**Hand-over after the visit to the regional forest-fire service**

They patrol forest and power lines from small clearings and have no runway. They need a fixed-wing surveillance drone that takes off and lands vertically, with a portable ground station. We would build about 60 sets a year, in small batches to order. It is a premium product: they pay for hours in the air and for a quick turnaround.

What they need:
- 1.5 kg payload and 90 minutes in the air, cruising at 20 m/s or faster.
- Take-off mass under 20 kg.
- Span of 2.8 m at most, because it stands rigged in a shelter. Packed in their van, no piece may be longer than 1.6 m.
- Two people rig it in 15 minutes with one hand tool. The battery is changed without tools.
- Their chargers are for 12-cell lithium packs, 44.4 V.
- Their own day and thermal camera goes on it: 180 g, about 60 mm wide and 90 mm high, with four M3 threads on a 36 mm square. In flight it must see the horizon all round. It must not touch the ground on landing.
- Gusts and pull-ups to 4 g. Touchdown at up to 0.5 m/s on gravel or short grass.
- −10 to +50 °C, strong sun, dust, and the odd shower in flight.
- A switch on the outside, and a command from the station, must each cut all the drives.
- The station shows map and camera picture together, weighs under 7 kg and runs for two hours on its own battery.

Our side: a small unmanned-aircraft workshop with lathes, mills, woodworking, laser cutting, thermoforming, polymer printing, foam and paint. Suppliers nearby cast, mould, bend sheet, wind springs, plate and assemble circuit boards. Carbon comes in as stock tube and bar. We have no laminating room.

# The design

**Two kinds of flight, two sets of drives**

I budget 18.8 kg for the empty aircraft and the station together: 12.5 and 6.3. The aircraft as drawn comes to 14.7 kg, so I overrun that budget by 2.2 kg. With payload and cables it takes off at 16.7 kg, or 164 N, and I size everything for that.

Hover and cruise want very different power. Four 420 mm propellers hold the weight at 6,500 rpm and 1.04 N m each, which is 4 × 1.04 × 681 = 2,830 W at the shafts. Cruise at 24 m/s takes 0.6 N m at 6,100 rpm, or 383 W. Tilting two of the lift motors would save the cruise drive, about 0.5 kg with its propeller and controller. But those motors would then cruise far below their best load, and each would hang on a moving joint whose jamming loses the aircraft. So nothing tilts: four fixed lift motors and one pusher behind the tail.

The wing follows from speed. At 2.5 m span, with a chord of 285 mm at the root and 177 mm where the tips begin, I have 0.57 m². With a maximum lift coefficient of 1.3 it stalls at √(2 × 164 / (1.225 × 1.3 × 0.57)) = 19 m/s. At 2.2 m it would stall above 20, so I keep the span and cruise at 24.

The lift motors stand on two booms under the wing, 802 mm apart and 404 mm ahead of and behind the main joiner. The rear discs then clear the trailing edge by 20 mm in plan. A tail on the booms would need them carried on another 350 mm or more past the rear motors, so I put a V-tail on the fuselage's cone.

**What hover asks of a boom**

For control I want 1.5 times the weight: 61 N a rotor at 7,950 rpm and 1.56 N m. The motor is rated at 1.3 N m with 1.7 at peak, and draws 41 A from a 60 A controller. At 50 °C the air is 11 % thinner and the same speed gives 1.3 times the weight. A shoulder on the shaft rests on the upper bearing. In flight, a flanged screw in the shaft's lower end brings the thrust to the lower one.

One square carbon tube, 20 outside and 18 inside, runs from pod to pod. The front rotor bends it with 61 N × 379 mm = 23 N m, and 458 mm³ of section puts that at 50 MPa. The pods, arms and pylon round it are printed nylon. Steel sleeves take the motor plates' screw preload, since nylon would creep under it.

Two M5 bolts hold each boom. They draw aluminium hardpoints against flanged bushes in the wing, so the preload runs through metal. Each head has a cross hole for a tommy bar, the one rigging tool.

Each pylon also carries a leg with a 25 × 5 carbon bar. Taken as fixed at the top and free at the foot, it buckles near π² × 120,000 × 260 / (4 × 192²) = 2,090 N. I expect about a fifth of that at 0.5 m/s. The third support is a skid under the ventral fin.

**A wing that comes off and still carries 4 g**

The van forces a split at the roots. A wing panel is 1.15 m long and the fuselage 1.43 m. Each wing slides onto a 25 × 21 carbon tube and a 12 × 10 one behind it, and a thumb screw locks it. At 4 g the outer panel lifts about 290 N at 0.49 m, or 142 N m. The main tube's 770 mm³ makes that 184 MPa, before any relief from the wing's own weight. Beyond the joiner, 5 × 3 carbon caps on a plywood web take over.

Without a laminating room I have two ways to make the skins. Bought-in laminates would be lighter, but need moulds and bagging for every set. I vacuum-form the large skins in ASA, which stands sunlight: 2 mm for the fuselage, 1 mm for the wings. A bare 1 mm skin would buckle, so rigid foam is poured into the closed wing. A duct, two tubes and a closed box keep the foam off the leads and the servo.

Small or strongly curved pieces are sintered in PA12, which needs no tools at 60 sets a year: hatches, tips, tail panels, control surfaces, cone. The thin ribs, the bulkheads and the trays are laser-cut birch plywood, most with tabs, slots or notches that set their places. The thick ribs at root and boom are sintered. Bushes and hardpoints are turned. The motor plates are cut by laser and tapped.

Each aileron needs about 0.16 N m at 24 m/s (353 Pa × 0.018 m² × 0.049 m, coefficient 0.5). Its servo is rated at 0.6 and drives it one to one. The ailerons have 2 mm of room at each end, because nylon grows more than the wing in the heat.

**Inside the hull**

Two plywood side plates hang on the joiners' sleeves and carry the bulkheads, so most of the wings' load bypasses the thin shell. The 5 kg battery lies under the front hatch, strapped to a tray on two ribs. Autopilot and radio lie under the rear hatch.

The camera hangs on a bought lead-screw stage with 40 mm of stroke. Let down, its tilt axis is 35 mm under the belly. If it jams there, it still clears flat ground by 24 mm.

The pack feeds a keyed plug, a contactor, a current sensor and two covered busbars. The arming switch in the port wing tip, or the station's command, opens the contactor. Leads pass into wings and booms through blind-mating plugs. Plus and minus lie together, because hover draws 75 A and the compasses sit just above.

**Station**

The case is milled from solid aluminium, deck and walls in one, with a touch screen in the deck and a second screen in the lid. The lid weighs about 2.1 kg and pulls 2.6 N m when level. Two friction hinges of 1.7 N m hold it at any angle.

**Building and servicing**

The inner frame is built on the bench, with its power board, contactor and busbars, and bonded into the upper shell. The lower shells and the cone close it. Wings, booms and tail panels are built apart and go on as they do in the field. The pusher comes off with its tail cap by four screws, and each servo comes out with its cover.

**Against the brief**

- Span: met, 2.5 m. Longest packed piece: met, 1.43 m.
- Take-off mass: met, 16.7 kg.
- Payload: met for lift and for the stage, 15 N against 40 rated, and 59 N at 4 g against 80 at peak. The dampers suit the 180 g camera. A full 1.5 kg would sag 4.6 mm on them, so it needs four stiffer ones of 6.7 N/mm each, still to be added to the model. On those it sags 15 / (4 × 6.7) = 0.6 mm.
- Cruise speed: 24 m/s by calculation, to be flown.
- Endurance: to be tested. 460 W for 90 minutes takes 15.5 Ah and two minutes of hover 2.5 Ah, out of 25. That assumes a lift-to-drag ratio near 15, which is hopeful with four stopped rotors. At 11, almost no reserve is left. So the autopilot is set to turn home once the pack holds no more than the way back, at the current then drawn, and 2.5 Ah for the landing. That may cost flight time. If under 90 minutes remain, the pack and its tray must grow, within the 3.3 kg left to the mass limit.
- Pack voltage: met, 12 cells and 44.4 V. The peak of 215 A is 8.6 times the capacity, so a cold pack needs testing.
- 4 g: met in the joiner by calculation, 184 MPa against the 400 or more that roll-wrapped carbon tube usually bears in bending; the foam-backed skins need a load test.
- Touchdown: ground clearance missed, strength to be drop-tested. A pusher blade that stops upright is 19 mm off flat ground. Gravel must be level, and grass may touch it. So legs and skid must grow by what the stones and grass on their clearings ask, to be measured there. A longer leg buckles sooner, so the drop test must be made with the new ones. The model below doesn't have them yet. They, the stiffer dampers, the arming switch's second lead and the fire service's answer on the horizon view hold up its release.
- Camera: mounting met, since the dampers' M3 studs stand on its 36 mm square; horizon view missed in three narrow sectors. Each leg hides about 8° and the fin a sliver, until the aircraft turns a little. The pusher's blades also flick through some 14° astern. Folding legs and fin would each add a drive that can jam, so I ask the fire service whether a short turn will do. Drawn in, it clears flat ground by 64 mm.
- Heat, cold, sun, dust and showers: to be tested. The top hatches have foam seals, and the belly and pods drain, but the camera's opening also lets dust in. So the power board above it must get a protective coating before the test.
- Drive cut-off: met, both ways. An arm that reached for a switch in the flank would pass between propeller discs 808 − 420 = 388 mm apart. So the switch sits in the port wing tip, 620 mm from the nearest disc. That costs a longer lead and two more poles in the wing's plug, and a break in that lead would stop the drives in flight too. That hazard stays open: the lead must be doubled before release, with a wing plug of nine signal poles instead of seven. So far the model has the single lead.
- Rigging: one tool, met; 15 minutes, to be tested. Battery change without tools: met, as latches, straps and plug are worked by hand.
- Station: 6.3 kg by estimate, to be weighed, since cables and screws eat into the 0.7 kg left; 7 Ah at 2.5 A gives 2.8 hours, met when warm; at −10 °C the pack gives less, to be measured. Map and camera picture together: met, with a screen for each.
- Price: not costed.

design.py (build123d, millimetres) builds the pieces and their assembly, and ends with product, the parts list, where each made piece names the folder of its shop programs. Its other words: bodies: what moves as one, the first standing still; joins: how the copies of a body hold; joints: a tree, each at 0 in the pose drawn; stops: copies that meet at the end of a range; loops: pins that close a linkage; cables: drawn only; order: each copy with the way it comes from, and how far; show: about six seconds of the product at work; beside: lies by the product; carries: the load of its use; yearly: how many are made in a year; spec: the ratings, loads, sizes and flows of such a product; drives: what moves each axis; tools: tool points with their payload; balances: it walks, flies, swims or balances. Part 1 of 5:

FILE: design.py
"""ROC: a lift-plus-cruise VTOL surveillance drone, and its ground station.

The nose points to -y and the port wing to +x; y = 0 lies on the main joiner, amid the lift rotors.
Of a pair, copy 1 is the port one.
"""

import math
from functools import cache

from build123d import *


ADD, CUT, KEEP = Mode.ADD, Mode.SUBTRACT, Mode.INTERSECT

# ---------------------------------------------------------------- Fuselage
# Its datum is the seam between the upper and the lower mouldings, which rises toward the tail.
DATUM = Pos(0, 0, 188) * Rot(X=2.75)
NOSE, CONE_FRONT, CONE_REAR = -494, 442, 820
HULL_ROWS = [  # y, half width, height over the seam, depth under it
    (-460, 33, 38, 33), (-400, 64, 65, 57), (-310, 87, 90, 75), (-190, 98, 103, 88), (-50, 98, 100, 98),
    (110, 90, 87, 102), (270, 76, 73, 90), (440, 57, 56, 65), (640, 36, 37, 38), (870, 24, 22, 24)]
HULL_FULLNESS, HULL_DRAFT = 2.3, 0.035
SHELL_WALL, HATCH_WALL, CONE_WALL = 2, 1.6, 1.6
LINING = 2.2  # from the outside to all that is bonded into the shells
SEAM = 0.09  # a formed piece is trimmed this far short of each seam, for the bond
LIP, HATCH_GAP = 1.6, 0.5
SEAL, SEAL_GROOVE, SEAL_FROM, SEAL_TO = 1.5, 0.5, 1.5, 4.5  # foam tape in a groove in the top hatches' lips, squeezed to 1.1; its edges from the opening's
SEAM_STRIP = (12, 1.2)  # laps the seam between the shells from inside
FRONT_OPENING = [(0, -137), (88, -149), (84, -280), (59, -404), (0, -417)], 8  # half outline in plan, corner radius
REAR_OPENING = [(0, 201), (75, 207), (66, 305), (54, 416), (0, 422)], 8
FRONT_SILL, REAR_SILL, SILL = ((-417, 25), (-143, 54)), ((201, 34), (422, 28)), 10  # y and z of the openings' lower edges; width of the lip
BELLY_FRONT, BELLY_REAR, BELLY_TOP, BELLY_CORNER = -97, 140, -6, 20
FRONT_LATCH, REAR_LATCH = (-155, 61), (410, 64)  # y, and the angle round the hull from the seam
BELLY_LATCHES = [(BELLY_FRONT + 15, 33), (BELLY_REAR - 15, 33)]
LATCH_BOLT, LATCH_KNOB = 3, 11  # diameter of bolt and knob; the knob's height over the skin
LATCH_AXIS, LATCH_REACH, LATCH_STROKE = -6, 8, 5  # the bolt's depth under the skin, and its tip's distance from the knob
LATCH_CASE = (-4, 4, -22, 3.5, -9, -2.4)  # from where the knob leaves the skin
KEEPER, KEEPER_PLAY = (-5, 5, 4.5, 9.5, -10), 0.6  # likewise; the play lies under the bolt
FRONT_MAGNET, REAR_MAGNET = (-398, 56), (220, 67)  # y and z of the faces that meet
MAGNET, MAGNET_PAIR = (8, 3), (-5.5, 5.5)  # opposite poles up, so that their fields cancel at the compasses
PEG, PEG_X, PEG_PLAY, HATCH_TILT = (3.5, 6), 13.5, 1, 2.5  # two pegs hook a top hatch's front down, until its rear is lifted by this angle
PUCKS, PUCK_D, PUCK_SCREWS, PUCK_HOLE = [(-41, 102.5), (136, 88.5)], 62, 12, 36  # y and z of each seat
PITOT = (67, -420, 22)
HOSE_HOLE, HOSE_HOLE_D = Pos(66, -388, 11) * Rot(Z=-45) * Rot(Y=90), 9
VENTS, VENT_Z = range(672, 717, 11), -11
COOLER_Y, COOLER, COOLER_SCREWS = 510, (40, 78, 2), (26, 68)  # the plate under the cone that carries the pusher's controller

PLY, THIN_PLY, SLOT_PLAY = 4, 3, 0.2
NOSE_FORMER, FRONT_BULKHEAD, REAR_BULKHEAD, TAIL_RING = -347, -120, 160, 432
SIDE_PLATE, DECK, BATTERY_TRAY, AVIONICS_TRAY = 56, -14, -42, -10  # x of the plates; z of the three top faces
SIDE_TABS, DECK_TABS, TRAY_TABS, TAB = (0, 35), (-80, 20, 120), (-16, 16), 16
BATTERY, BATTERY_Y, STRAPS, STRAP = (112, 178, 104), -256, (-300, -205), (20, 1.5)
TRAY_RIB_X, TRAY_RIB, RIB_TABS = 36, (12, 26, -265), (7, 16)  # two ribs under the tray: their depth at the nose former, their full depth and where it starts; their tabs' heights
BATTERY_STOP = (1, 16, 14)  # a horn on each rib: its play behind the pack, its length and its height over the tray
ISOLATOR, ISOLATOR_SIZE, ISOLATOR_POLES, ISOLATOR_PIN = (0, -160, 74), (32, 16, 28), (-8, 8), (8, 14)  # its mating face, in the open above the battery; the socket; its pins
ISOLATOR_NOSE, ISOLATOR_KEY, ISOLATOR_GRIP = (28.4, 12.4, 16), 3.5, 24  # the plug's nose, the cut across two of its corners, and the length of its body
CONTACTOR, CONTACTOR_AT, REGULATOR, REGULATOR_AT = (36, 48, 28), (66, 16), (20, 45, 14), (50, -8)  # x and z on the front bulkhead; y and z on the port side plate
BOARD, BOARD_HOLES, BOARD_Y, STANDOFF = (100, 70, 1.6), (91.5, 61), -76, 8
BUSBAR, BUSBAR_X, BUSBAR_Y, BUSBAR_TAPS, BOX_FLOOR, BOX_HEIGHT = (14, 66, 4), 16, 58, (-26, -10, 4, 26), 2.5, 12
LUG, LUG_REACH, LUG_WELL = 1, 11, 8.2  # thickness; from the screw to an upright barrel; the way to each screw from the belly
GIMBAL_Y, GIMBAL_SCREWS, GIMBAL_DROP, GIMBAL_HOLE = -38, 36, 60, 76
DAMPER, DAMPER_D, DAMPER_NECK, DAMPER_WALL = 11, 14, (8, 5), 1  # the neck outside and inside
PAYLOAD_PLATE, PAYLOAD_HOLES = (70, 56, 3), (62, 40)
RETRACT_Y, RETRACT_STROKE, RETRACT_FOOT, CARRIAGE, FORK = -78, 40, 5, 20, 5  # y of its guides; thickness of its foot, length of its carriage, depth of the fork
RETRACT_SCREWS = [(x, y) for x in (-20, 20) for y in (0, -18)]
AUTOPILOT, AUTOPILOT_Y, RADIO, RADIO_Y = (56, 109, 53), 262, (60, 45.5, 21.5), 398
ANTENNA, NOSE_ANTENNA, FIN_ANTENNA = (4, 100), (-24, -375, -50), (0, 750, 72)  # two upright dipoles, and where their feet stand
ESC, ESC_SCREWS, ESC_FINS, FIN_DEPTH = (27, 46, 10), 15, (5.5, 8, 10.5, 13), 8
TRAY_HOLES = [(-36, 342)]
BOARD_PLUGS = {"battery": (34, 27), "5V": (13, 27), "12V camera": (-10, 27), "12V retract": (-20, 27), "12V radio": (-34, 27)}

# ---------------------------------------------------------------- Wing
WING = Pos(0, 0, 229)  # the chord plane
ROOT, CURL, ROOT_LEAD, CURL_LEAD, TRAIL = 110, 1140, -111, -3, 174
WING_THICK, WING_CAMBER, WING_EDGE, SKIN = 0.13, 0.03, 1.4, 1
TIP_ROWS = [  # x, leading edge, rise, thickness of the chord
    (CURL, CURL_LEAD, 0, WING_THICK), (1160, -1, 0.7, 0.128), (1178, 2, 3, 0.12), (1194, 9, 7, 0.11), (1209, 22, 13, 0.1), (1223, 42, 20, 0.09),
    (1235, 68, 27, 0.08), (1243, 96, 32, 0.075), (1248, 128, 35.5, 0.07), (1250, 160, 37, 0.07)]
RIB_SEAT, RIB_INSET = 1.17, 1.3  # from the outside to ribs and spars: where they seat, and where thickened epoxy fills the gap
ROOT_RIB, BOOM_RIB, TIP_SPIGOT = 12, 30, 12
INNER_RIB, MID_RIB, SERVO_RIB = 255, 560, 880
SPAR, SPAR_CAP, SPAR_ROOT, SPAR_TIP = 5, 3, 18, 50  # thickness, height of the carbon caps, and y at the root and at the curl
MAIN_JOINER, REAR_JOINER, JOINER_LENGTH = (0, 7.7, 25, 21), (95, 5.7, 12, 10), 800  # y, z, outside, bore
SLEEVE_WALL, SLEEVE_END, BOND = 1, JOINER_LENGTH / 2 + 0.3, 0.1  # wing and fuselage sleeves are bonded on the same pair of mandrels, which sets their distance
PLUG, ROOT_PLUG, PLUG_POLES = (12, 36, 10), (55, 7.5), (-12, 0, 12)
DUCT_WALL, SERVO_TUBE, SERVO_TUBE_AT = 0.8, (6, 5), (78, 4.5)  # the leads' duct has the plug's section; the servo lead's tube: outside and bore, y and z
SWITCH_TUBE, SWITCH_TUBE_AT = (4, 3), (61, 11.7)  # likewise, for the arming switch's lead; the starboard one stays empty, so that both wings are built alike
ARMING, ARMING_HOLE = (1160, 61, 16.95), 12  # the switch's flat seat, sunk 0.5 into the top of the port tip
FILL_HOLE, FILL_AT, VENT_HOLE, NOSE_VENT, REAR_VENT = 8, (80.5, 6.5), 3, (10, 1.5), (108, 5)  # for the foam's lance and its air; the nose vent from the leading edge
WING_LOCK, LOCK_DEPTH, LOCK_IN = (-27, 15.5), 12, 6  # y and z of the tongue; its depth under the top of the boss; the screw's distance from the seam
TONGUE, TONGUE_PLAY, TONGUE_FLARE = (24, 12, 5), 0.3, 1  # its room on every side, and the lead-in at its slot's mouth
LOCK_SHOULDER, LOCK_THREAD = (5, 10), 6  # the shoulder seats on the tongue, and leaves the head 0.5 clear
EYE = [(-20, 22), (-20, 27), (-2, 38), (42, 26), (42, 21)]  # the hanging eye on each stub
AILERON_IN, AILERON_OUT, AILERON_HINGE, AILERON_NOSE, AILERON_CUT = 660, 1040, (125, 3.9), 7.1, 120
AILERON = Pos(AILERON_IN, *AILERON_HINGE) * Rot(X=2.3)  # x runs along the hinge
AILERON_HORN, HINGE_WIRE, HINGE_BORE, END_GAP = 150, 1.5, 2.6, 0.6
AILERON_GAP = 2  # at each end: the nylon grows 1 more than the wing at 50 C
HINGE_BUSH, HORN_BUSH, PIN_PLAY = (2.5, 3), 4, 0.03  # four such plays on the lever leave a surface 0.4 degrees
WIRE_GUIDE, HOOK, HOOK_BEND, HOOK_RECESS = (3, 2), 9, 2.5, 2.1  # the hinge wires draw out by a hook at each panel's root
CUTTER = 1.5  # radius that the router leaves in the skins' corners

# ---------------------------------------------------------------- Servo linkage, from the output's axis
LEVER, ROD, ROD_WIRE, ROD_OFFSET, ROD_BEND, HORN = 16, 38, 2.5, 5, 3, 2.4
SERVO_COVER, COVER_FACE, COVER_SEAT = (-52, 10, -34, 14), -8.5, -6.7
COVER_SCREWS = [(x, y) for x in (-48, 6) for y in (-30, 10)]
SERVO_WELL, SERVO_ROOF, SERVO_FILL = 5.6, 6.6, (-21, 1.5)  # z of the well's floor and of the box's roof; y and z of the hole for the foam's lance
SERVO_CASE, SERVO_LUGS = (-38, -3, -22, 8, -5, 5), [(-41, -7), (-20, -25)]

# ---------------------------------------------------------------- Tail
TAIL = Pos(39, 0, 246) * Rot(Y=-31)  # x runs along the port panel
TAIL_ROWS = [  # x, leading edge, trailing edge, thickness of the chord
    (0, 610, 818, 0.1), (64, 635, 826, 0.1), (128, 660, 834, 0.1), (192, 685, 842, 0.1), (240, 704, 848, 0.1), (266, 715, 852, 0.098),
    (288, 729, 855, 0.094), (306, 746, 857, 0.088), (319, 765, 859, 0.08), (328, 790, 860, 0.07), (332, 822, 861, 0.06)]
TAIL_EDGE, TAIL_WALL = 0.5, 1.0
RUDDERVATOR, RUDDERVATOR_SPAN, RUDDERVATOR_NOSE, RUDDERVATOR_HORN = Pos(22, 773, 0) * Rot(Z=11.6), 258, (4.7, 2.9), 52
TAIL_ROD, TAIL_PIN, TAIL_PLUG, TAIL_LOCK = (697, 8, -32, 128), (748, 5, -16, 14), 724, 680  # y, diameter, from, to; y; y
SERVO_PLUG = (5, 10, 8)
FIN_ROWS = [(44, 754, 836, 0.11), (68, 722, 833, 0.1), (212, 604, 817, 0.07)]  # z, leading edge, trailing edge, thickness of the chord
SKID, SKID_TANG, FIN_TONGUE = 3, (762, 802, 62), (6, 690, 790)  # the tang's edges and top
PUSHER = Pos(0, 858, 229) * Rot(X=-90)  # z runs aft from the firewall
FIREWALL, MOTOR_CIRCLE, PUSHER_HUB = (40, 4), 25, 49
FIREWALL_CIRCLE, FIREWALL_LUG = 27, (9, 9)  # where a lug starts from the axis, and its width
CAP_SPIGOT, CAP_FLAT, CAP_PLAY = (44, 22), 21, 0.1  # diameter and length; its four flats' distance from the axis; play on a side
CAP_SCREW_Y, CAP_ANGLES = 809, (55, -45)  # over and under the seam, unlike so that the cap fits one way only
INSERT = (4, 5)
LIMITER, MOTOR_GRIP, CAP_GRIP = (5, 3.2, 7.5, 1), 6.5, 3.5  # a headed sleeve takes each screw's preload past the nylon: outside, bore, head and its thickness; two lengths
TAIL_WEB, WEB_WINDOWS = (698.5, 4), [(-8, 8, 15, 23, 3), (-13, 13, -22, -2, 6)]  # y and thickness; x and z of the ways for the leads and the cooling air
LEAD_EXIT = (-19, 14)  # z and diameter of the hole for the motor's leads

# ---------------------------------------------------------------- Booms
BOOM_X, BOOM_Z, ROTOR_Y = 401, 201.5, 404
BEAM, BEAM_CORNER, BEAM_WALL = (34, 26), 8, 1.6
PYLON_END, SPINE_START, SPINE = 160, 48, (20, 18)  # arms and pylon are three prints on one square carbon tube from pod to pod
CONDUIT = (30, 11)  # the wires run beside the tube
PYLON_FRONT = [(-PYLON_END, 13), (-140, 13.2), (-122, 15), (-106, 19), (-93, 24.5), (-82, 31), (-72, 38)]  # y, height of the top
PYLON_REAR = [(122, 38), (132, 28), (141, 19), (150, 14), (PYLON_END, 13)]
POD_D, POD_TOP, POD_BOTTOM, POD_WALL = 88, 13.5, -15.5, 2
MOTOR_PLATE, PLATE_SEAT, PLATE_CIRCLE, LEAD_SLOT = (66, 4), 4, 54, (-21, 14, 5)
MOTOR_D, MOTOR_HEIGHT, MOTOR_STACK, HUB, HUB_SCREWS, CLAMP = 60, 24.5, (6.5, 20.5), 6, 12, (20, 2)
FRONT_BOLT, REAR_BOLT = (-25, -6, 24.5, 40), (112, -6, 15.5, 30)  # y; z of the bush's lower end and of the head's seat, from the chord plane; length
HARDPOINT, LOCK_WASHER = (18, 2, 11.4), (10.8, 5.4, 1.8)  # the foot's diameter and thickness, and the height; a pair of wedge-locking washers
BUSH, BOLT_HEAD, TOMMY_HOLE, BOLT_THREAD = (12, 5.5), (11, 12), 4, 12
BUSH_FLANGE, BUSH_NECK = (18, 2), 3  # the flange lies on the boom rib, under the skin; the neck over it reaches through
SADDLE_GAP = 0.08  # for the paint: the saddle is bedded on its wing
BOOM_PLUG, BOOM_PLUG_X, PLUG_TOWER = (55, -0.6), 5, (16, 40)  # y and z of the mating faces; set outboard, so that a boom fits its own wing only
LEG_BAR, LEG_BAR_TOP, LEG_RAKE = (5, 25, 185), (-101, 212.5), 11.2
LEG_X = BOOM_X - SPINE[0] / 2 - BOND - LEG_BAR[0] / 2
LEG_ROWS = [(2, -76, -32, 0.2), (172, -124, -40, 0.135), (BOOM_Z - BEAM[1] / 2 - BOND, -129, -41, 0.19)]  # z, leading edge, trailing edge, thickness of the chord
LEG_SOCKET = [(-BEAM[1] / 2, *LEG_ROWS[-1][1:]), (11, -121, -56, 0.17)]  # carries the leg on up the pylon's side
LIFT_BLADE = [  # radius, leading edge, trailing edge, angle, thickness
    (8, 8, -8, 0, 4.4), (28, 11, -12, 9, 4.2), (50, 15, -24, 25, 3.8), (75, 16, -27, 26, 3.2), (110, 14, -23, 18, 2.6),
    (150, 11, -17, 14, 2), (185, 7, -12, 11, 1.6), (203, 4, -10, 10, 1.3), (210, 0, -8, 10, 1)]
PUSHER_BLADE = [(7, 7, -7, 20, 7), (28, 7, -8, 36, 7), (55, 12, -15, 35, 5), (90, 15, -19, 25, 4), (130, 13, -16, 18, 3),
                (170, 9, -11, 14, 2.2), (198, 5, -7, 12, 1.5), (210, 1, -5, 11, 1)]
ROTORS = {  # x, y, angle of the blades, turning anticlockwise seen from above
    "front port": (BOOM_X, -ROTOR_Y, -55, False), "front starboard": (-BOOM_X, -ROTOR_Y, -50, True),
    "rear port": (BOOM_X, ROTOR_Y, 43, True), "rear starboard": (-BOOM_X, ROTOR_Y, 39, False)}

# ---------------------------------------------------------------- Ground station
STATION = Pos(117, -779, 0) * Rot(Z=-65.3)  # its front faces -y
CASE, CASE_CORNER, CASE_WALL, CASE_TOP, FLOOR, FOOT = (460, 266), 16, 3, 52, 2, 4
CASE_BEVEL, CASE_BOSS = 1.5, 14
SIDE_PANELS, PANEL_Z, PANEL_DEPTH = [(-73, -21), (-9, 4), (16, 69)], (15, 40), 1  # y of the sunk fields' flat floors in each side wall
PANEL_CUTTER = (20, 14)  # their ends run out in the cutter's arc
CORNER_SCREW = 9  # from both walls
FLOOR_SCREWS = [(x, y * (CASE[1] / 2 - 6)) for x in (-45, 45) for y in (-1, 1)]
TOUCH_WINDOW, TOUCH_Y, WINDOW_CORNER = (298, 188), 3, 5
BUTTON_X, BUTTON_Y, BUTTON_PITCH, BUTTON_HOLE = 204, 99, 24, 10.2
BUTTONS = [(-BUTTON_X, BUTTON_Y - k * BUTTON_PITCH) for k in range(6)] + [(BUTTON_X, BUTTON_Y - k * BUTTON_PITCH) for k in range(4)]
KEYS = [(BUTTON_X - k * BUTTON_PITCH, -108) for k in range(2)]
WELL, WELL_AT, WELL_DEPTH = (44, 48), (188, -12), 16
PALM_LINE = [(160, -100), (160, -58), (222, -58)]
POWER_BUTTON, POWER_HOLE = (-168, 27), 16.2
HANDLE_Z, HANDLE_END, HANDLE_CAP, HANDLE_SCREWS = 30, 138, (55, 12, 32), (98, 124)
STRAP_POST, STRAP_DRAW = 6, 13  # each end draws out so far, which lifts the strap 42 off the case
SCREEN_POSTS, POST_D, WELL_LEGS = [(-151, -91), (151, -91), (-95, 97), (120, 97)], 10, [(20, -22), (-20, 22)]
RUBBER_FOOT, FOOT_AT, POST_SQUEEZE = (10, 3), (-32, 16), 0.4
FAN_AT, FAN, FAN_SCREWS = (0, 80), (60, 15), 50
STATION_UNITS = {"computer": (-70, -30, 150, 110, 24), "link radio": (-150, 75, 90, 60, 20)}  # x, y and sizes
ACCUMULATOR, ACCUMULATOR_AT, HOLDER_SCREWS = (120, 150, 26), (85, -30), [(5, -12), (-12, 5)]  # the screws from the pack's corner
INLETS = [(-200 + 8 * k, -60) for k in range(5)]
HINGE_X, HINGE_AXIS, HINGE_WIDTH, HINGE_LEAF, HINGE_SCREWS, LEAF_SCREWS = 128, (128, 63), 48, 30, (19.5, -4), (8, -19)
HINGE_NOTCH, KNUCKLE, LEAF_END, RIBBON, RIBBON_DEPTH = 13, 6, 25, (24, 9), 7
CHARGE_SOCKET, ANTENNA_SOCKET = (85, 20, 8.2), (-160, 20, 6.5)  # x, z and hole in the rear wall; the antenna stands on a mast of its own
GROMMET, GROMMET_AT = (28, 5), (0, HINGE_AXIS[0] - 2)  # where the lid's flat cable passes the deck
LID_OPEN, LID_STOP = 104, 120
LID = STATION * Pos(0, *HINGE_AXIS) * Rot(X=-LID_OPEN)  # shut, it reaches toward -y with its screen down
LID_SIZE, LID_CORNER, LID_HEEL, LID_THICK, LID_WALL, LID_RIM, BEZEL = (454, 266), 12, 5, 16, 2, 5, 2
LID_RIBS, LID_BAY, LID_BAYS = 3, (140, 106), [(x, y) for x in (-146, 0, 146) for y in (-87, -199)]  # the ribs' height, and the bays between them
WINDOW_REBATE, REBATE_Y, REBATE_DEPTH = (368, 218, 3.5), -131, 1
LID_GRIP, LID_PAD = (46, 12, 3), (42, 12, 2.5)  # the grip's length, width and height; each pad's reach both ways from its corner, its width and its thickness
LID_WINDOW, LID_WINDOW_Y, SPEAKER, BUMPER, MICROPHONE = (350, 200), -134, (205, -130), (202, -251), (-205, -52)


# ================================================================ Features and outlines

def block(x0, x1, y0, y1, z0, z1, mode=ADD, at=Location()):
    """A box between the given faces, in the frame at."""
    with Locations(at * Pos((x0 + x1) / 2, (y0 + y1) / 2, (z0 + z1) / 2)):
        Box(abs(x1 - x0), abs(y1 - y0), abs(z1 - z0), mode=mode)


def rounds(places, d, z0, z1, mode=ADD):
    """A boss, or a hole, from z0 to z1 along the z of each place."""
    with Locations(*[(p if isinstance(p, Location) else Pos(*p)) * Pos(Z=(z0 + z1) / 2) for p in places]):
        Cylinder(d / 2, abs(z1 - z0), mode=mode)


def prism(face, start, end, mode=ADD, plane=Plane.XY):
    """A sketch, laid on the plane and extruded from start to end along its normal."""
    extrude(plane.offset(start) * face, end - start, dir=plane.z_dir, mode=mode)


def polygon(points, radius=0):
    with BuildSketch() as sketch:
        with BuildLine():
            Polyline(*points, close=True)
        make_face()
        if radius:
            fillet(sketch.vertices(), radius)
    return sketch.sketch


def oblong(x0, x1, y0, y1, radius=0):
    return polygon([(x0, y0), (x1, y0), (x1, y1), (x0, y1)], radius)


def centred(width, depth, radius=0, x=0, y=0):
    return oblong(x - width / 2, x + width / 2, y - depth / 2, y + depth / 2, radius)


def turned(points, mode=ADD):
    """A profile of (radius, z), revolved about z."""
    revolve(Plane.XZ * polygon(points), Axis.Z, mode=mode)


def along_x(y, z, x=0):
    """A place whose z runs along +x."""
    return Pos(x, y, z) * Rot(Y=90)


def circle_of(diameter, count, start=45):
    return [(diameter / 2 * math.cos(a), diameter / 2 * math.sin(a)) for a in (math.radians(start + k * 360 / count) for k in range(count))]


def corners(width, depth):
    return [(x * width / 2, y * depth / 2) for x in (-1, 1) for y in (-1, 1)]


def both(*places):
    """The places on the port side, then their twins to starboard."""
    twins = [Plane((-p.origin.X, p.origin.Y, p.origin.Z), (p.x_dir.X, -p.x_dir.Y, -p.x_dir.Z), (-p.z_dir.X, p.z_dir.Y, p.z_dir.Z)) for p in map(Plane, places)]
    return [*places, *(twin.location for twin in twins)]


def turned_about(pair, turn):
    """Twin places for a piece that is its own mirror image once it is turned."""
    half = len(pair) // 2
    return pair[:half] + [place * turn for place in pair[half:]]


def mirrored(part):
    with BuildPart() as twin:
        add(part.mirror(Plane.YZ))
    return twin.part


def spline(points):
    return Edge.make_spline(points, parameters=list(range(len(points))))


def ring(first, second):
    """Two curves that run the same way, closed by a line wherever their ends lie apart."""
    lines = [Edge.make_line(a, b) if (a - b).length > 1e-6 else None for a, b in ((first[-1], second[-1]), (second[0], first[0]))]
    return Wire([edge for edge in (spline(first), lines[0], spline(second[::-1]), lines[1]) if edge])


# ================================================================ The hull's surface

@cache
def hull_curve():
    sizes = [Vector(), *(Vector(*row[1:]) for row in HULL_ROWS)]
    return Edge.make_spline(sizes, parameters=[0, *(math.sqrt(row[0] - NOSE) for row in HULL_ROWS)]).geom_adaptor()


def hull_point(y, angle, side):
    """On the upper (1) or lower (-1) half; the angle runs from the port seam to the starboard one."""
    size = hull_curve().Value(math.sqrt(y - NOSE))
    across, up = math.cos(math.radians(angle)), math.sin(math.radians(angle))
    full = (abs(across) ** HULL_FULLNESS + abs(up) ** HULL_FULLNESS) ** (-1 / HULL_FULLNESS)
    z = (size.Y() if side > 0 else size.Z()) * up * full
    return Vector((size.X() - HULL_DRAFT * z) * across * full, y, side * z)


def hull_height(x, y):
    """Of the upper skin, over the seam."""
    low, high = 0, 90
    while high - low > 0.001:
        middle = (low + high) / 2
        low, high = (middle, high) if hull_point(y, middle, 1).X > abs(x) else (low, middle)
    return hull_point(y, low, 1).Z


def hull_normal(y, angle, side):
    lengthwise = hull_point(y + 0.01, angle, side) - hull_point(y, angle, side)
    return (lengthwise.cross(hull_point(y, angle + 0.1, side) - hull_point(y, angle - 0.1, side)) * side).normalized()


def hull_spot(y, angle, side=1):
    """A place on the skin, with z pointing out of it and y about aft."""
    normal = hull_normal(y, angle, side)
    return Plane(hull_point(y, angle, side), Vector(0, 1, 0).cross(normal), normal).location


def hull_arch(y, side, inset=0, past=0):
    """Half a section, inset from the skin; its ends reach past the seam."""
    shift, points = inset * max(0, 1 - (y - NOSE) / 60), []
    for angle in range(0, 181, 10):
        normal = hull_normal(y, angle, side)
        flat = Vector(normal.X, 0, normal.Z)
        points.append(hull_point(y, angle, side) + Vector(0, shift, 0) - flat * ((inset + shift * normal.Y) / flat.length ** 2))
    drop = -side * min(past, abs(points[1].Z) / 4)
    return [Vector(points[0].X, points[0].Y, drop), *points[1:-1], Vector(points[-1].X, points[-1].Y, drop)]


def hull_stations(y0, y1):
    first, last = math.sqrt(max(y0 - NOSE, 0.3)), math.sqrt(y1 - NOSE)
    steps = max(4, round((last - first) / 1.1))
    return [NOSE + (first + (last - first) * k / steps) ** 2 for k in range(steps + 1)]


@cache
def hull(y0, y1, inset=0, side=0, past=0):
    """The fuselage's body from y0 to y1: whole, or its upper (1) or lower (-1) half."""
    if not side:
        return Solid.make_loft([ring(hull_arch(y, 1, inset), hull_arch(y, -1, inset)) for y in hull_stations(y0, y1)])
    arches = [hull_arch(y, side, inset, past) for y in hull_stations(y0, y1)]
    return Solid.make_loft([Wire([spline(arch), Edge.make_line(arch[-1], arch[0])]) for arch in arches])


def shell(y0, y1, side, outside, inside):
    """Half a shell between two insets from the skin."""
    return hull(y0, y1, outside, side).cut(hull(max(y0 - 2, NOSE), y1 + 2, inside, side, 1))


def opening(shape, inset=0):
    """A hatch's outline in plan: four arcs with round corners."""
    (start, first, waist, second, end), radius = shape
    other = lambda p: (-p[0], p[1])
    with BuildSketch() as sketch:
        with BuildLine():
            ThreePointArc(other(first), start, first)
            ThreePointArc(first, waist, second)
            ThreePointArc(second, end, other(second))
            ThreePointArc(other(second), other(waist), other(first))
        make_face()
        fillet(sketch.vertices(), radius)
        if inset:
            offset(amount=-inset)
    return sketch.sketch


def over_sill(sill, inset):
    """What lies above an opening's lower edge, seen from the side."""
    (y0, z0), (y1, z1) = sill
    return polygon([(y0 + inset, z0 + inset), (y1 - inset, z1 + inset), (y1 - inset, 150), (y0 + inset, 150)], 8)


def belly_outline(inset):
    return oblong(BELLY_FRONT + inset, BELLY_REAR - inset, -150, BELLY_TOP - inset, BELLY_CORNER - inset)


FRONT_LATCHES, REAR_LATCHES = both(hull_spot(*FRONT_LATCH)), both(hull_spot(*REAR_LATCH))
COVER_LATCHES = both(*(hull_spot(*latch, -1) * Rot(Z=turn) for latch, turn in zip(BELLY_LATCHES, (180, 0))))  # each bolt points to its y
CAP_SCREWS = both(*(Pos(Y=CAP_SCREW_Y) * Rot(Y=90 - angle) * Pos(Z=CAP_FLAT) for angle in CAP_ANGLES))  # on the spigot's flats
ARMING_AT, COOLER_AT = Pos(*ARMING), hull_spot(COOLER_Y, 90, -1)  # the first in the wing's frame
FIREWALL_SCREWS = circle_of(FIREWALL_CIRCLE, 4, 0)
ON_HULL = DATUM.inverse()  # brings a place in the product into the fuselage's frame
SLEEVES = [(y, z, outside + 2 * SLEEVE_WALL) for y, z, outside, _ in (MAIN_JOINER, REAR_JOINER)]
SHELL_HOLES = [(y, z, d + 0.5) for y, z, d in SLEEVES] + [(ROOT_PLUG[0] + pole, ROOT_PLUG[1], 8) for pole in PLUG_POLES]


# ================================================================ Aerofoils

def foil_point(u, side, chord, thick, camber, edge):
    """At the share u of the chord, on the upper (1) or lower (-1) face of a NACA four-digit section with a blunt edge."""
    half = 5 * thick * (0.2969 * math.sqrt(u) - 0.126 * u - 0.3516 * u ** 2 + 0.2843 * u ** 3 - 0.1036 * u ** 4)
    mean = camber * ((0.8 * u - u * u) / 0.16 if u < 0.4 else (0.2 + 0.8 * u - u * u) / 0.36)
    return Vector(0, u * chord, chord * (mean + side * half) + side * edge * u)


def foil(x, lead, trail, side, thick, camber=0, edge=0.5, inset=0, start=0, end=1, rise=0):
    """One face of a section across x, from start to end of its chord, inset from the skin by a size or a function of the chord's share."""
    points, sizes = [], (side, trail - lead, thick, camber, edge)
    for k in range(15):
        u = (math.sqrt(start) + (math.sqrt(end) - math.sqrt(start)) * k / 14) ** 2
        way = (foil_point(u + 1e-5, *sizes) - foil_point(u, *sizes)).normalized() if u else Vector(0, 0, side)
        points.append(foil_point(u, *sizes) + Vector(0, way.Z, -way.Y) * (side * (inset(u) if callable(inset) else inset)) + Vector(x, lead, rise))
    return points


def foil_ring(x, lead, trail, *sizes, **more):
    return ring(*(foil(x, lead, trail, side, *sizes, **more) for side in (1, -1)))


def rib_inset(u):
    """A rib seats in the leading edge."""
    return RIB_INSET - (RIB_INSET - RIB_SEAT) * math.exp(-(u / 0.1) ** 2)


def wing_lead(x):
    return ROOT_LEAD + (CURL_LEAD - ROOT_LEAD) * (x - ROOT) / (CURL - ROOT)


def wing_face(x, side, inset=0, start=0, end=1):
    return foil(x, wing_lead(x), TRAIL, side, WING_THICK, WING_CAMBER, WING_EDGE, inset, start, end)


def wing_height(x, y, side):
    chord = TRAIL - wing_lead(x)
    return foil_point((y - wing_lead(x)) / chord, side, chord, WING_THICK, WING_CAMBER, WING_EDGE).Z


def wing_ring(x, inset=0, start=0, end=1):
    return ring(*(wing_face(x, side, inset, start, end) for side in (1, -1)))


def wing_body(x0, x1, inset=0, start=0, end=1):
    return Solid.make_loft([wing_ring(x, inset, start, end) for x in (x0, x1)], ruled=True)


def spar_y(x):
    return SPAR_ROOT + (SPAR_TIP - SPAR_ROOT) * (x - ROOT) / (CURL - ROOT)


def spar_edge(x, y, thick, side, inset=RIB_INSET):
    """The height of a spar's upper (1) or lower (-1) edge."""
    return side * (min(side * wing_height(x, y + dy, side) for dy in (-thick / 2, thick / 2)) - inset)


def cap_notch(x):
    """How high a rib is notched for the lower cap."""
    return spar_edge(x, spar_y(x), SPAR, -1) + SPAR_CAP + SLOT_PLAY


def spar_middle(x):
    return (wing_height(x, spar_y(x), 1) + wing_height(x, spar_y(x), -1)) / 2


def upright(wire):
    """A section drawn across x, laid level with its x as the height."""
    return wire.moved(Rot(Y=-90))


AILERON_SERVO = AILERON * Pos(AILERON_HORN, -ROD, 0)
TAIL_SERVO = RUDDERVATOR * Pos(RUDDERVATOR_HORN, -ROD, 0)
SPAR_ANGLE = math.degrees(math.atan2(SPAR_TIP - SPAR_ROOT, CURL - ROOT))
SPAR_LINE = Pos(ROOT, SPAR_ROOT, 0) * Rot(Z=SPAR_ANGLE)
HINGE_RIBS = (AILERON_IN - THIN_PLY / 2, AILERON_OUT + THIN_PLY / 2)
DUCT_ENDS, SERVO_TUBE_ENDS = (ROOT + PLUG[2], BOOM_X - BOOM_RIB / 2 + 2), (BOOM_X - 3, AILERON_IN + AILERON_HORN + SERVO_COVER[0] + 2)
SWITCH_TUBE_ENDS = (BOOM_X + 12, CURL - TIP_SPIGOT)


# ================================================================ Fuselage mouldings

def formed_shell(y0, y1, side):
    add(shell(y0, y1, side, 0, SHELL_WALL))
    block(-150, 150, y0 + SEAM, y1 - SEAM, side * SEAM, side * 150, KEEP)


@cache
def make_upper_shell():
    with BuildPart() as part:
        formed_shell(NOSE, CONE_FRONT, 1)
        for shape in (FRONT_OPENING, REAR_OPENING):
            prism(opening(shape), 5, 150, CUT)
        for y, z, d in SHELL_HOLES:  # under the stubs
            rounds([ON_HULL * WING * along_x(y, z)], d, -150, 150, CUT)
        rounds([(0, y) for y, _ in PUCKS], PUCK_HOLE, 50, 150, CUT)
        rounds([HOSE_HOLE], HOSE_HOLE_D, -15, 15, CUT)
    return part.part


@cache
def make_chin_shell():
    with BuildPart() as part:
        formed_shell(NOSE, BELLY_FRONT, -1)
    return part.part


@cache
def make_keel_shell():
    with BuildPart() as part:
        formed_shell(BELLY_REAR, CONE_FRONT, -1)
    return part.part


def seam_strip(y0, y1, x0=-150, aft=0):
    width, thick = SEAM_STRIP
    with BuildPart() as part:
        add(Pos(Y=aft) * hull(y0, y1 - aft, SHELL_WALL + BOND))
        add(Pos(Y=aft) * hull(max(y0 - 2, NOSE), y1 + 2, SHELL_WALL + BOND + thick), mode=CUT)
        block(x0, 150, y0 - 1, y1 + 1, -width / 2, width / 2, KEEP)
    return part.part


@cache
def make_nose_seam_strip():
    """Bonded into the upper shell, clear of the thick wall at its tip; the chin shell is pushed over its lower half"""
    return seam_strip(NOSE, FRONT_BULKHEAD - PLY / 2 - 0.5, aft=0.5)


@cache
def make_port_seam_strip():
    """Does the same for the keel shell"""
    return seam_strip(REAR_BULKHEAD + PLY / 2 + 0.5, TAIL_RING - 0.5, 0)


@cache
def make_starboard_seam_strip():
    return mirrored(make_port_seam_strip())


def keepers(places, top):
    """A block under the lip for each latch; the bolt bears on the roof of its hole, 3.5 deep"""
    for place in places:
        block(LATCH_CASE[0] - 3, LATCH_CASE[1] + 3, LATCH_CASE[2], KEEPER[2], KEEPER[4], 0, CUT, place)
        block(*KEEPER, top, at=place)
        rounds([place * Pos(Z=LATCH_AXIS - KEEPER_PLAY / 2) * Rot(X=-90)], LATCH_BOLT + KEEPER_PLAY, 0, KEEPER[3], CUT)


def knob_slot(place, play):
    """The way of a latch's knob, in plan."""
    with BuildSketch(Plane(place)) as sketch:
        with Locations((0, -LATCH_STROKE / 2)):
            SlotCenterToCenter(LATCH_STROKE, LATCH_BOLT + play, 90)
    return sketch.sketch


def latch_seats(places):
    """A flat pad inside the cover for each latch's case, and the slot for its knob."""
    for place in places:
        block(*LATCH_CASE[:4], LATCH_CASE[5], -HATCH_WALL / 2, at=place)
        extrude(knob_slot(place, 0.5), 5, both=True, mode=CUT)


def pegs(magnet):
    """Beside the magnets, with z pointing forward and down."""
    return [Pos(x, magnet[0] + 1, magnet[1]) * Rot(X=135) for x in (-PEG_X, PEG_X)]


def clear_way(shape, sill, from_edge, over):
    """What lies inside a hatch's outline in plan and above its sill."""
    with BuildPart() as part:
        prism(over_sill(sill, over), -150, 150, plane=Plane.YZ)
        prism(opening(shape, from_edge), 5, 160, KEEP)
    return part.part


def hatch_frame(shape, sill, latches, magnet, run_out=0):
    """The recessed lip under a top hatch, with a groove for its seal, keepers for its latches, and a shelf for its magnets and pegs"""
    (front, _), (rear, _) = sill
    y, z = magnet
    with BuildPart() as part:
        add(shell(front - SILL - 4, rear + SILL + 4, 1, LINING, LINING + LIP))
        prism(over_sill(sill, 1 - SILL), -150, 150, KEEP, Plane.YZ)
        add(clear_way(shape, sill, SEAL_TO + 2, SILL), mode=CUT)
        keepers(latches, -LINING - LIP / 2)
        add(seal_band(shape, [(end, height + run_out) for end, height in sill], HATCH_WALL), mode=CUT)
        lip = hull_point(front + SILL - 2, 90, 1).Z - LINING - LIP / 2
        block(-5, 5, front + SILL - 3.5, front + SILL - 0.5, z - 4.5, lip)
        block(-PEG_X - 4.5, PEG_X + 4.5, front + SILL - 3.5, y + 6, z - 4.5, z)
        rounds(pegs(magnet), PEG[0] + PEG_PLAY, -5, 2 * PEG[1], CUT)
        rounds([(x, y) for x in MAGNET_PAIR], MAGNET[0] + 2 * BOND, z - MAGNET[1], z, CUT)
    return part.part


def hatch_side(shape):
    """A hatch seen from the side; its lower edge keeps a land."""
    flank = Edge.make_three_point_arc(*shape[0][1:4])
    edge = [(p.Y, hull_height(p.X - HATCH_GAP - 0.5, p.Y)) for p in (flank @ (k / 8) for k in range(9))]
    first, last = edge[0], edge[-1]
    beyond = math.copysign(30, last[0] - first[0])
    with BuildSketch() as sketch:
        with BuildLine():
            Spline(*edge)
            Polyline(last, (last[0] + beyond, last[1]), (last[0] + beyond, 150), (first[0] - beyond, 150), (first[0] - beyond, first[1]), first)
        make_face()
    return sketch.sketch


def hatch(shape, sill, latches, magnet):
    y, z = magnet
    with BuildPart() as boss:
        prism(centred(2 * PEG_X + 8, 11, 5, 0, y), z, z + 20)
        add(hull(y - 12, y + 12, HATCH_WALL / 2, 1), mode=KEEP)
    with BuildPart() as part:
        add(shell(sill[0][0] - 6, sill[1][0] + 6, 1, 0, HATCH_WALL))
        prism(opening(shape, HATCH_GAP), 5, 150, KEEP)
        prism(hatch_side(shape), -150, 150, KEEP, Plane.YZ)
        latch_seats(latches)
        add(boss.part)
        rounds(pegs(magnet), PEG[0], -2, PEG[1])
        rounds([(x, y) for x in MAGNET_PAIR], MAGNET[0] + 2 * BOND, z, z + MAGNET[1], CUT)
    return part.part


def seal_band(shape, sill, outside):
    """The seal's way round the lip, from the groove's floor out to a depth under the skin."""
    with BuildPart() as part:
        add(shell(sill[0][0] - 5, sill[1][0] + 5, 1, outside, LINING + SEAL_GROOVE))
        prism(opening(shape, SEAL_FROM), 5, 150, KEEP)
        prism(Pos(0, 0.5) * hatch_side(shape), -150, 150, KEEP, Plane.YZ)
        add(clear_way(shape, sill, SEAL_TO, SEAL_TO + 1), mode=CUT)
    return part.part


@cache
def make_front_hatch_frame():
    return hatch_frame(FRONT_OPENING, FRONT_SILL, FRONT_LATCHES, FRONT_MAGNET)


@cache
def make_rear_hatch_frame():
    """On its flatter flanks the groove runs out to the lip's edge."""
    return hatch_frame(REAR_OPENING, REAR_SILL, REAR_LATCHES, REAR_MAGNET, SILL / 2)


@cache
def make_front_hatch():
    return hatch(FRONT_OPENING, FRONT_SILL, FRONT_LATCHES, FRONT_MAGNET)


@cache
def make_rear_hatch():
    return hatch(REAR_OPENING, REAR_SILL, REAR_LATCHES, REAR_MAGNET)


@cache
def make_front_hatch_seal():
    """As thick as it is before the hatch squeezes it, which takes 15 N"""
    return seal_band(FRONT_OPENING, FRONT_SILL, LINING + SEAL_GROOVE - SEAL)


@cache
def make_rear_hatch_seal():
    return seal_band(REAR_OPENING, REAR_SILL, LINING + SEAL_GROOVE - SEAL)


@cache
def make_belly_frame():
    """Ties chin and keel together; its rim lies flush round the cover, and its lip under all three."""
    with BuildPart() as part:
        add(shell(BELLY_FRONT, BELLY_REAR, -1, 0, LINING + LIP / 2))
        prism(belly_outline(0), -150, 150, CUT, Plane.YZ)
        block(-150, 150, BELLY_FRONT - 1, BELLY_REAR + 1, -150, BELLY_TOP - 0.7 * BELLY_CORNER, CUT)
        add(shell(BELLY_FRONT - SILL, BELLY_REAR + SILL, -1, LINING, LINING + LIP))
        prism(belly_outline(SILL), -150, 150, CUT, Plane.YZ)
        keepers(COVER_LATCHES, -HATCH_WALL - 0.2)  # the cover rests on them
    return part.part


@cache
def make_belly_cover():
    with BuildPart() as part:
        add(shell(BELLY_FRONT - 4, BELLY_REAR + 4, -1, 0, HATCH_WALL))
        prism(belly_outline(HATCH_GAP), -150, 150, KEEP, Plane.YZ)
        latch_seats(COVER_LATCHES)
        rounds([(0, GIMBAL_Y)], GIMBAL_HOLE, -150, -50, CUT)  # the camera's opening, which also lets cooling air in and water out
    return part.part


@cache
def make_port_stub():
    """The wing's root fairing, with seats for the sleeves, the socket and the lock, and the hanging eye."""
    lock = Pos(ROOT - LOCK_IN, *WING_LOCK)
    with BuildPart() as room:
        add(wing_body(50, ROOT - 3, 2, 0, 0.86))
        for y, _, d in SLEEVES:
            block(40, ROOT, y - d / 2 - 2, y + d / 2 + 2, -20, 40, CUT)
        block(ROOT - PLUG[2], ROOT, ROOT_PLUG[0] - 20, ROOT_PLUG[0] + 20, -20, 30, CUT)
        block(-9, 9, -9, 9, -7, 20, CUT, lock)
    with BuildPart() as part:
        add(Solid.make_loft([wing_ring(x, -flare) for x, flare in ((62, 4), (78, 1.6), (94, 0.4), (ROOT, 0))]))
        add(room.part, mode=CUT)
        prism(polygon(EYE, 1.5), ROOT - 9, ROOT - 5, plane=Plane.YZ)
        rounds([along_x(EYE[2][0], EYE[2][1] - 6)], 4, ROOT - 12, ROOT, CUT)
        rounds([lock], 10, 0, LOCK_DEPTH)
        add(WING.inverse() * DATUM * hull(ROOT_LEAD - 30, TRAIL + 30, -BOND, 1), mode=CUT)
        for y, z, d in SLEEVES:
            rounds([along_x(y, z)], d + 2 * BOND, 40, ROOT + 1, CUT)
        prism(centred(PLUG[1] + 2 * BOND, PLUG[0] + 2 * BOND, 3, *ROOT_PLUG), ROOT - PLUG[2] - 1, ROOT + 1, CUT, Plane.YZ)
        lock_pocket(lock)
    return part.part


def lock_pocket(lock):
    """The flared slot that a tongue slides into, and the hole in which the screw's shoulder pins it."""
    width, height = (size + 2 * TONGUE_PLAY for size in TONGUE[1:])
    block(-LOCK_IN - 0.5, LOCK_IN + 1, -width / 2, width / 2, -height / 2, height / 2, CUT, lock)
    mouth = Plane(lock * Plane.YZ.offset(LOCK_IN - TONGUE_FLARE).location)
    loft([mouth.offset(run) * centred(width + 2 * run, height + 2 * run) for run in (0, 2 * TONGUE_FLARE)], mode=CUT)
    rounds([lock], LOCK_SHOULDER[0] + 0.5, -5, LOCK_DEPTH + 1, CUT)


@cache
def make_starboard_stub():
    return mirrored(make_port_stub())


PUCK_MOUNTS, PUCK_SPIGOT = [(x, 0) for x in (-PUCK_SCREWS, PUCK_SCREWS)], 6


def puck_seat(y, z):
    with BuildPart() as part:
        turned([(0, -12), (27, -12), (27, -1), (26, 0), (0, 0)])
        add(Pos(0, -y, -z) * hull(y - 40, y + 40, -BOND, 1), mode=CUT)
        rounds([(0, 0)], PUCK_HOLE - 0.6, -PUCK_SPIGOT, 0)
        rounds(PUCK_MOUNTS, 3.4, -12, 1, CUT)
        rounds([(0, 0)], 10, -12, 1, CUT)
    return part.part


@cache
def make_front_puck_seat():
    return puck_seat(*PUCKS[0])


@cache
def make_rear_puck_seat():
    return puck_seat(*PUCKS[1])


@cache
def make_pitot_bracket():
    """An arm on a foot that is bonded to the shell."""
    nose = lambda inset: Pos(*PITOT).inverse() * hull(PITOT[1] - 25, PITOT[1] + 25, inset, 1)
    with BuildPart() as foot:
        prism(oblong(-13, 9, -8, 8, 4), -40, 0, plane=Plane.YZ)
        add(nose(-1.8), mode=KEEP)
    with BuildPart() as part:
        rounds([Rot(X=90)], 11, -9, 9)
        block(-28, 0, -8, 8, -3, 3)
        add(foot.part)
        rounds([Rot(X=90)], 4 + 2 * BOND, -10, 10, CUT)
        add(nose(-BOND), mode=CUT)
    return part.part


# ================================================================ Tail cone, fin and firewall

@cache
def make_tail_ring():
    """The spigot between fuselage and tail cone"""
    with BuildPart() as part:
        add(hull(TAIL_RING, CONE_FRONT + 2, LINING - BOND / 2))
        add(hull(CONE_FRONT + 0.5, CONE_FRONT + 18, CONE_WALL + BOND))
        add(hull(TAIL_RING - 2, CONE_FRONT + 20, LINING + 2.5), mode=CUT)
    return part.part


TAIL_ROOTS = both(ON_HULL * TAIL)
TAIL_LOCK_AT = Pos(-LOCK_IN, TAIL_LOCK, 0)

@cache
def tail_socket():
    """The port root fairing with its bosses, and the holes in it."""
    _, lead, trail, thick = TAIL_ROWS[0]
    with BuildPart() as fairing:
        extrude(Face(foil_ring(0, lead, trail - 1, thick, edge=TAIL_EDGE)), 22, dir=(-1, 0, 0))
    with BuildPart() as bosses:
        block(-19, -1, TAIL_LOCK - 9, TAIL_PIN[0] + 6, -6.5, 6.5)
        rounds([along_x(TAIL_ROD[0], 0)], TAIL_ROD[1] + 4, TAIL_ROD[2] - 2, -2)
        rounds([TAIL_LOCK_AT], 10, 0, LOCK_DEPTH)
    with BuildPart() as holes:
        for y, d, start, _ in (TAIL_ROD, TAIL_PIN):
            rounds([along_x(y, 0)], d + 0.2, start - 0.5, 1)
        prism(centred(SERVO_PLUG[1] + 2 * BOND, SERVO_PLUG[0] + 2 * BOND, 0, TAIL_PLUG), -SERVO_PLUG[2], 1, plane=Plane.YZ)
        rounds([along_x(TAIL_PLUG, 0)], 4.8, -24, -1)
    return fairing.part, bosses.part, holes.part


def cap_spigot(grown):
    """Round, with a flat under each screw."""
    d, length = CAP_SPIGOT
    with BuildPart() as part:
        rounds([Pos(Y=CONE_REAR) * Rot(X=90)], d + 2 * grown, -1, length + 20 * grown)
        for screw in CAP_SCREWS:
            block(-10, 10, -length, length, grown, 5, CUT, screw)
        chamfer(part.edges().group_by(Axis.Y)[0], 0.6)
    return part.part


def limiter_holes(places, grip, depth):
    """For headed sleeves that end on z = 0 of the places and reach up to grip; depth: of the counterbore beyond."""
    outside, _, head, thick = LIMITER
    rounds(places, outside + 2 * BOND, -1, grip, CUT)
    rounds(places, head + 0.4, grip - thick, grip + depth, CUT)


@cache
def make_tail_cone():
    """A web joins the bosses of the two tail rods, so that the panels' root moments meet in it."""
    pair = lambda shape: [TAIL_ROOTS[0] * shape, TAIL_ROOTS[1] * shape.mirror(Plane.YZ)]
    fairings, bosses, holes = map(pair, tail_socket())
    with BuildPart() as doubler:
        add(hull(598, 800, -0.8, -1))
        block(-50, 50, 590, 810, -60, -18, KEEP)
    across, along, seat = COOLER[0] / 2, COOLER[1] / 2, -COOLER[2]
    cooler_screws = [COOLER_AT * Pos(*at) for at in corners(*COOLER_SCREWS)]
    with BuildPart() as pad:  # for the controller's plate
        block(-across - 3, across + 3, -along - 3, along + 3, -7, 5, at=COOLER_AT)
        add(hull(COOLER_Y - 55, COOLER_Y + 55, CONE_WALL / 2, -1), mode=KEEP)
        block(-across, across, -along, along, -6, seat, at=COOLER_AT)
        rounds(cooler_screws, 7, -11, seat)
    with BuildPart() as web:
        add(hull(TAIL_WEB[0] - TAIL_WEB[1] / 2, TAIL_WEB[0] + TAIL_WEB[1] / 2, CONE_WALL / 2))
        for window in WEB_WINDOWS:
            prism(oblong(*window), -CONE_REAR, -CONE_FRONT, CUT, Plane.XZ)
    with BuildPart() as part:
        add(hull(CONE_FRONT, CONE_REAR))
        add(doubler.part)
        add(fairings)
        add(hull(CONE_FRONT - 2, CONE_REAR - CAP_SPIGOT[1], CONE_WALL), mode=CUT)
        add(cap_spigot(CAP_PLAY), mode=CUT)
        add(web.part)
        add(bosses)
        add(holes, mode=CUT)
        add(pad.part)
        block(-across - 0.3, across + 0.3, -along - 0.3, along + 0.3, seat, 5, CUT, COOLER_AT)
        block(-ESC[0] / 2 - 1, ESC[0] / 2 + 1, -ESC[1] / 2 - 6, ESC[1] / 2 + 6, -12, 0, CUT, COOLER_AT)
        rounds(cooler_screws, 2.3, -12, 0, CUT)
        for lock in turned_about(both(ON_HULL * TAIL * TAIL_LOCK_AT), Rot(Z=180)):
            lock_pocket(lock)
        for y in VENTS:
            prism(centred(4, 9, 1.5, y, VENT_Z), -50, 50, CUT, Plane.YZ)
        width, front, rear = FIN_TONGUE
        block(-width / 2 - BOND, width / 2 + BOND, front - 0.3, rear + 0.3, 170, 215, CUT, ON_HULL)
        limiter_holes(CAP_SCREWS, CAP_GRIP, 3)  # the heads lie flush
    return part.part


@cache
def make_tail_cap():
    """Carries the firewall, and comes off with the pusher drive."""
    axis, seat, (start, width) = ON_HULL * PUSHER, ON_HULL * PUSHER * Pos(Z=-FIREWALL[1]), FIREWALL_LUG
    with BuildPart() as part:
        add(hull(CONE_REAR, 868))
        add(cap_spigot(0))
        block(-50, 50, -50, 50, 0, 50, CUT, axis)
        rounds([axis], FIREWALL[0] - 5, -70, 1, CUT)
        rounds([axis], FIREWALL[0] + 0.4, -FIREWALL[1], 1, CUT)
        for turn in range(0, 360, 90):  # lugs, to which the firewall is screwed from inside
            block(start, FIREWALL[0] / 2 - 1.5, -width / 2, width / 2, LIMITER[3] - MOTOR_GRIP, 0, at=seat * Rot(Z=turn))
        rounds([seat * Pos(*at) for at in FIREWALL_SCREWS], LIMITER[0] + 2 * BOND, -MOTOR_GRIP, 0, CUT)
        rounds(CAP_SCREWS, INSERT[0] + 4.5, -INSERT[1] - 0.5, -0.5)
        rounds(CAP_SCREWS, INSERT[0], -INSERT[1] - 2, 0, CUT)
        rounds([axis * Pos(0, 0, LEAD_EXIT[0]) * Rot(X=-90)], LEAD_EXIT[1], 0, 40, CUT)
    return part.part


@cache
def make_firewall():
    with BuildPart() as part:
        rounds([(0, 0)], FIREWALL[0], 0, FIREWALL[1])
        rounds(circle_of(MOTOR_CIRCLE, 4), 4.5, 0, FIREWALL[1], CUT)
        rounds(FIREWALL_SCREWS, 3, 0, FIREWALL[1], CUT)
        rounds([(0, 0)], 13, 0, FIREWALL[1], CUT)
    return part.part


ESC_MOUNTS = [(0, y) for y in (-ESC_SCREWS, ESC_SCREWS)]


def fin_windows():
    """Where a speed controller's fins stand out into the air, on both sides of its screws."""
    return [oblong(side * (ESC_FINS[0] - 0.9), side * (ESC_FINS[-1] + 0.9), -ESC[1] / 2 - 0.4, ESC[1] / 2 + 0.4, 1) for side in (1, -1)]


@cache
def make_controller_plate():
    """Comes off the cone's underside with the pusher's controller"""
    with BuildSketch() as sketch:
        add(centred(*COOLER[:2], 3))
        add(fin_windows(), mode=CUT)
        with Locations(*ESC_MOUNTS, *corners(*COOLER_SCREWS)):
            Circle(1.7, mode=CUT)
    return flat(sketch, COOLER[2])


@cache
def make_ventral_fin():
    """The third leg: a tongue holds it in the cone, and a slot in its foot takes the skid."""
    width, front, rear = FIN_TONGUE
    with BuildPart() as part:
        add(Solid.make_loft([upright(foil_ring(*row)) for row in FIN_ROWS], ruled=True))
        add(Solid.make_loft([upright(foil_ring(*row, inset=1.2, start=0.06, end=0.72)) for row in FIN_ROWS[1:]], ruled=True), mode=CUT)
        add(DATUM * hull(590, 830, -0.8 - BOND, -1), mode=CUT)
        block(-20, 20, 590, 830, -18, 20, CUT, DATUM)
        prism(polygon([(front, 180), (rear, 188), (rear, 207), (front, 195)]), -width / 2, width / 2, plane=Plane.YZ)
        block(-6.2, 6.2, front, front + 8, 174, 183)
        rounds([FIN_ANTENNA[:2]], width - 0.2, FIN_ANTENNA[2] - 6, FIN_ANTENNA[2] + 14)  # the antenna's socket
        rounds([FIN_ANTENNA[:2]], ANTENNA[0] + 2 * BOND, FIN_ANTENNA[2], 210, CUT)
        block(-SKID / 2 - BOND, SKID / 2 + BOND, SKID_TANG[0] - 0.3, SKID_TANG[1] + 0.3, 0, SKID_TANG[2] + 0.5, CUT)
    return part.part


@cache
def make_tail_skid():
    """A lattice plate, laid flat with its height along y."""
    (foot, lead, trail, _), (front, rear, top) = FIN_ROWS[0], SKID_TANG
    with BuildSketch() as sketch:
        with BuildLine():
            Polyline((trail, foot), (838, 14), (838, 8))
            RadiusArc((838, 8), (830, 0), 8)
            Line((830, 0), (800, 0))
            RadiusArc((800, 0), (764, 22), 41)
            Polyline((764, 22), (lead, foot), (front, foot), (front, top), (rear, top), (rear, foot), (trail, foot))
        make_face()
        for window in ([(804, 22), (831, 22), (832, 6), (804, 5)], [(804, 27), (831, 27), (830, 39), (804, 40)],
                       [(770, 22), (798, 22), (798, 5), (781, 11)], [(768, 27), (798, 27), (798, 40), (763, 40)]):
            add(polygon(window, 3), mode=CUT)
    return flat(sketch, SKID)


# ================================================================ The frame inside

def former(y):
    """The hull's lining across y, laid flat with its height along y."""
    def half(side):
        faces = [[Vector(p.X, p.Z) for p in hull_arch(at, side, LINING)] for at in (y - PLY / 2, y + PLY / 2)]
        return [min(pair, key=lambda point: point.length) for pair in zip(*faces)]

    return Face(ring(half(1), half(-1)))


def lining_width(y, z):
    """Half the room's width at a depth under the seam."""
    arch = hull_arch(y, -1, LINING - BOND / 2)
    a, b = next((a, b) for a, b in zip(arch, arch[1:]) if b.Z <= z)
    return a.X + (b.X - a.X) * (z - a.Z) / (b.Z - a.Z)


def slots(places, width, height):
    with Locations(*places):
        Rectangle(width + SLOT_PLAY, height + SLOT_PLAY, mode=CUT)


def flat(sketch, thickness):
    with BuildPart() as part:
        prism(sketch.sketch, -thickness / 2, thickness / 2)
    return part.part


SIDE_SLOTS = [(x, z) for x in (-SIDE_PLATE, SIDE_PLATE) for z in SIDE_TABS]
TRAY_UNDER, STOP_FACE = BATTERY_TRAY - PLY, BATTERY_Y + BATTERY[1] / 2 + BATTERY_STOP[0]


def tray_slots(rib_tab):
    """For the tabs of the battery's tray and of its ribs."""
    slots([(x, TRAY_UNDER + PLY / 2) for x in TRAY_TABS], TAB, PLY)
    slots([(x, TRAY_UNDER - rib_tab / 2) for x in (-TRAY_RIB_X, TRAY_RIB_X)], PLY, rib_tab)


@cache
def make_nose_former():
    with BuildSketch() as sketch:
        add(former(NOSE_FORMER))
        add(oblong(-100, 100, -SEAM_STRIP[0] / 2 - 0.5, 100), mode=CUT)
        add(oblong(-44, 44, -28, 20, 12), mode=CUT)
        tray_slots(RIB_TABS[0])
    return flat(sketch, PLY)


@cache
def make_front_bulkhead():
    with BuildSketch() as sketch:
        add(former(FRONT_BULKHEAD))
        add(oblong(-46, 46, -8, 54, 12), mode=CUT)  # the power board passes here, tilted
        add(oblong(-26, 26, -76, -56, 9), mode=CUT)
        add(oblong(-86, -68, -22, 22, 8), mode=CUT)
        slots(SIDE_SLOTS, PLY, TAB)
        tray_slots(RIB_TABS[1])
        add(oblong(61, 82, -7, 15, 3), mode=CUT)  # for the contactor's leads
    return flat(sketch, PLY)


@cache
def make_isolator_bracket():
    """Holds the battery's socket out from the front bulkhead; the socket slides in with its leads on, which hang through a slot below."""
    (width, height, depth), back = ISOLATOR_SIZE, FRONT_BULKHEAD - PLY / 2 - ISOLATOR[1]
    with BuildPart() as part:
        prism(centred(width + 4, height + 4, 2), 2, back)
        prism(centred(width + 24, height + 16, 5), back - 2, back)
        prism(centred(width + 2 * BOND, height + 2 * BOND), 0, depth, CUT)
        prism(centred(width - 2, height - 2), 0, back, CUT)
        block(-8, 8, 0, height, 0, depth, CUT)
    return part.part


@cache
def make_antenna_holder():
    """Stands the front antenna clear of the battery."""
    reach = NOSE_FORMER - PLY / 2 - NOSE_ANTENNA[1]
    with BuildPart() as part:
        rounds([(0, 0)], ANTENNA[0] + 4, -2, 10)
        block(-1, 1, 0, reach, -2, 10)
        block(-8, 8, reach - 2, reach, -2, 10)
        rounds([(0, 0)], ANTENNA[0] + 2 * BOND, 0, 10, CUT)
    return part.part


@cache
def make_rear_bulkhead():
    with BuildSketch() as sketch:
        add(former(REAR_BULKHEAD))
        add(oblong(-46, 46, -2, 60, 16), mode=CUT)
        add(oblong(-48, 48, -74, -22, 20), mode=CUT)
        slots(SIDE_SLOTS, PLY, TAB)
    return flat(sketch, PLY)
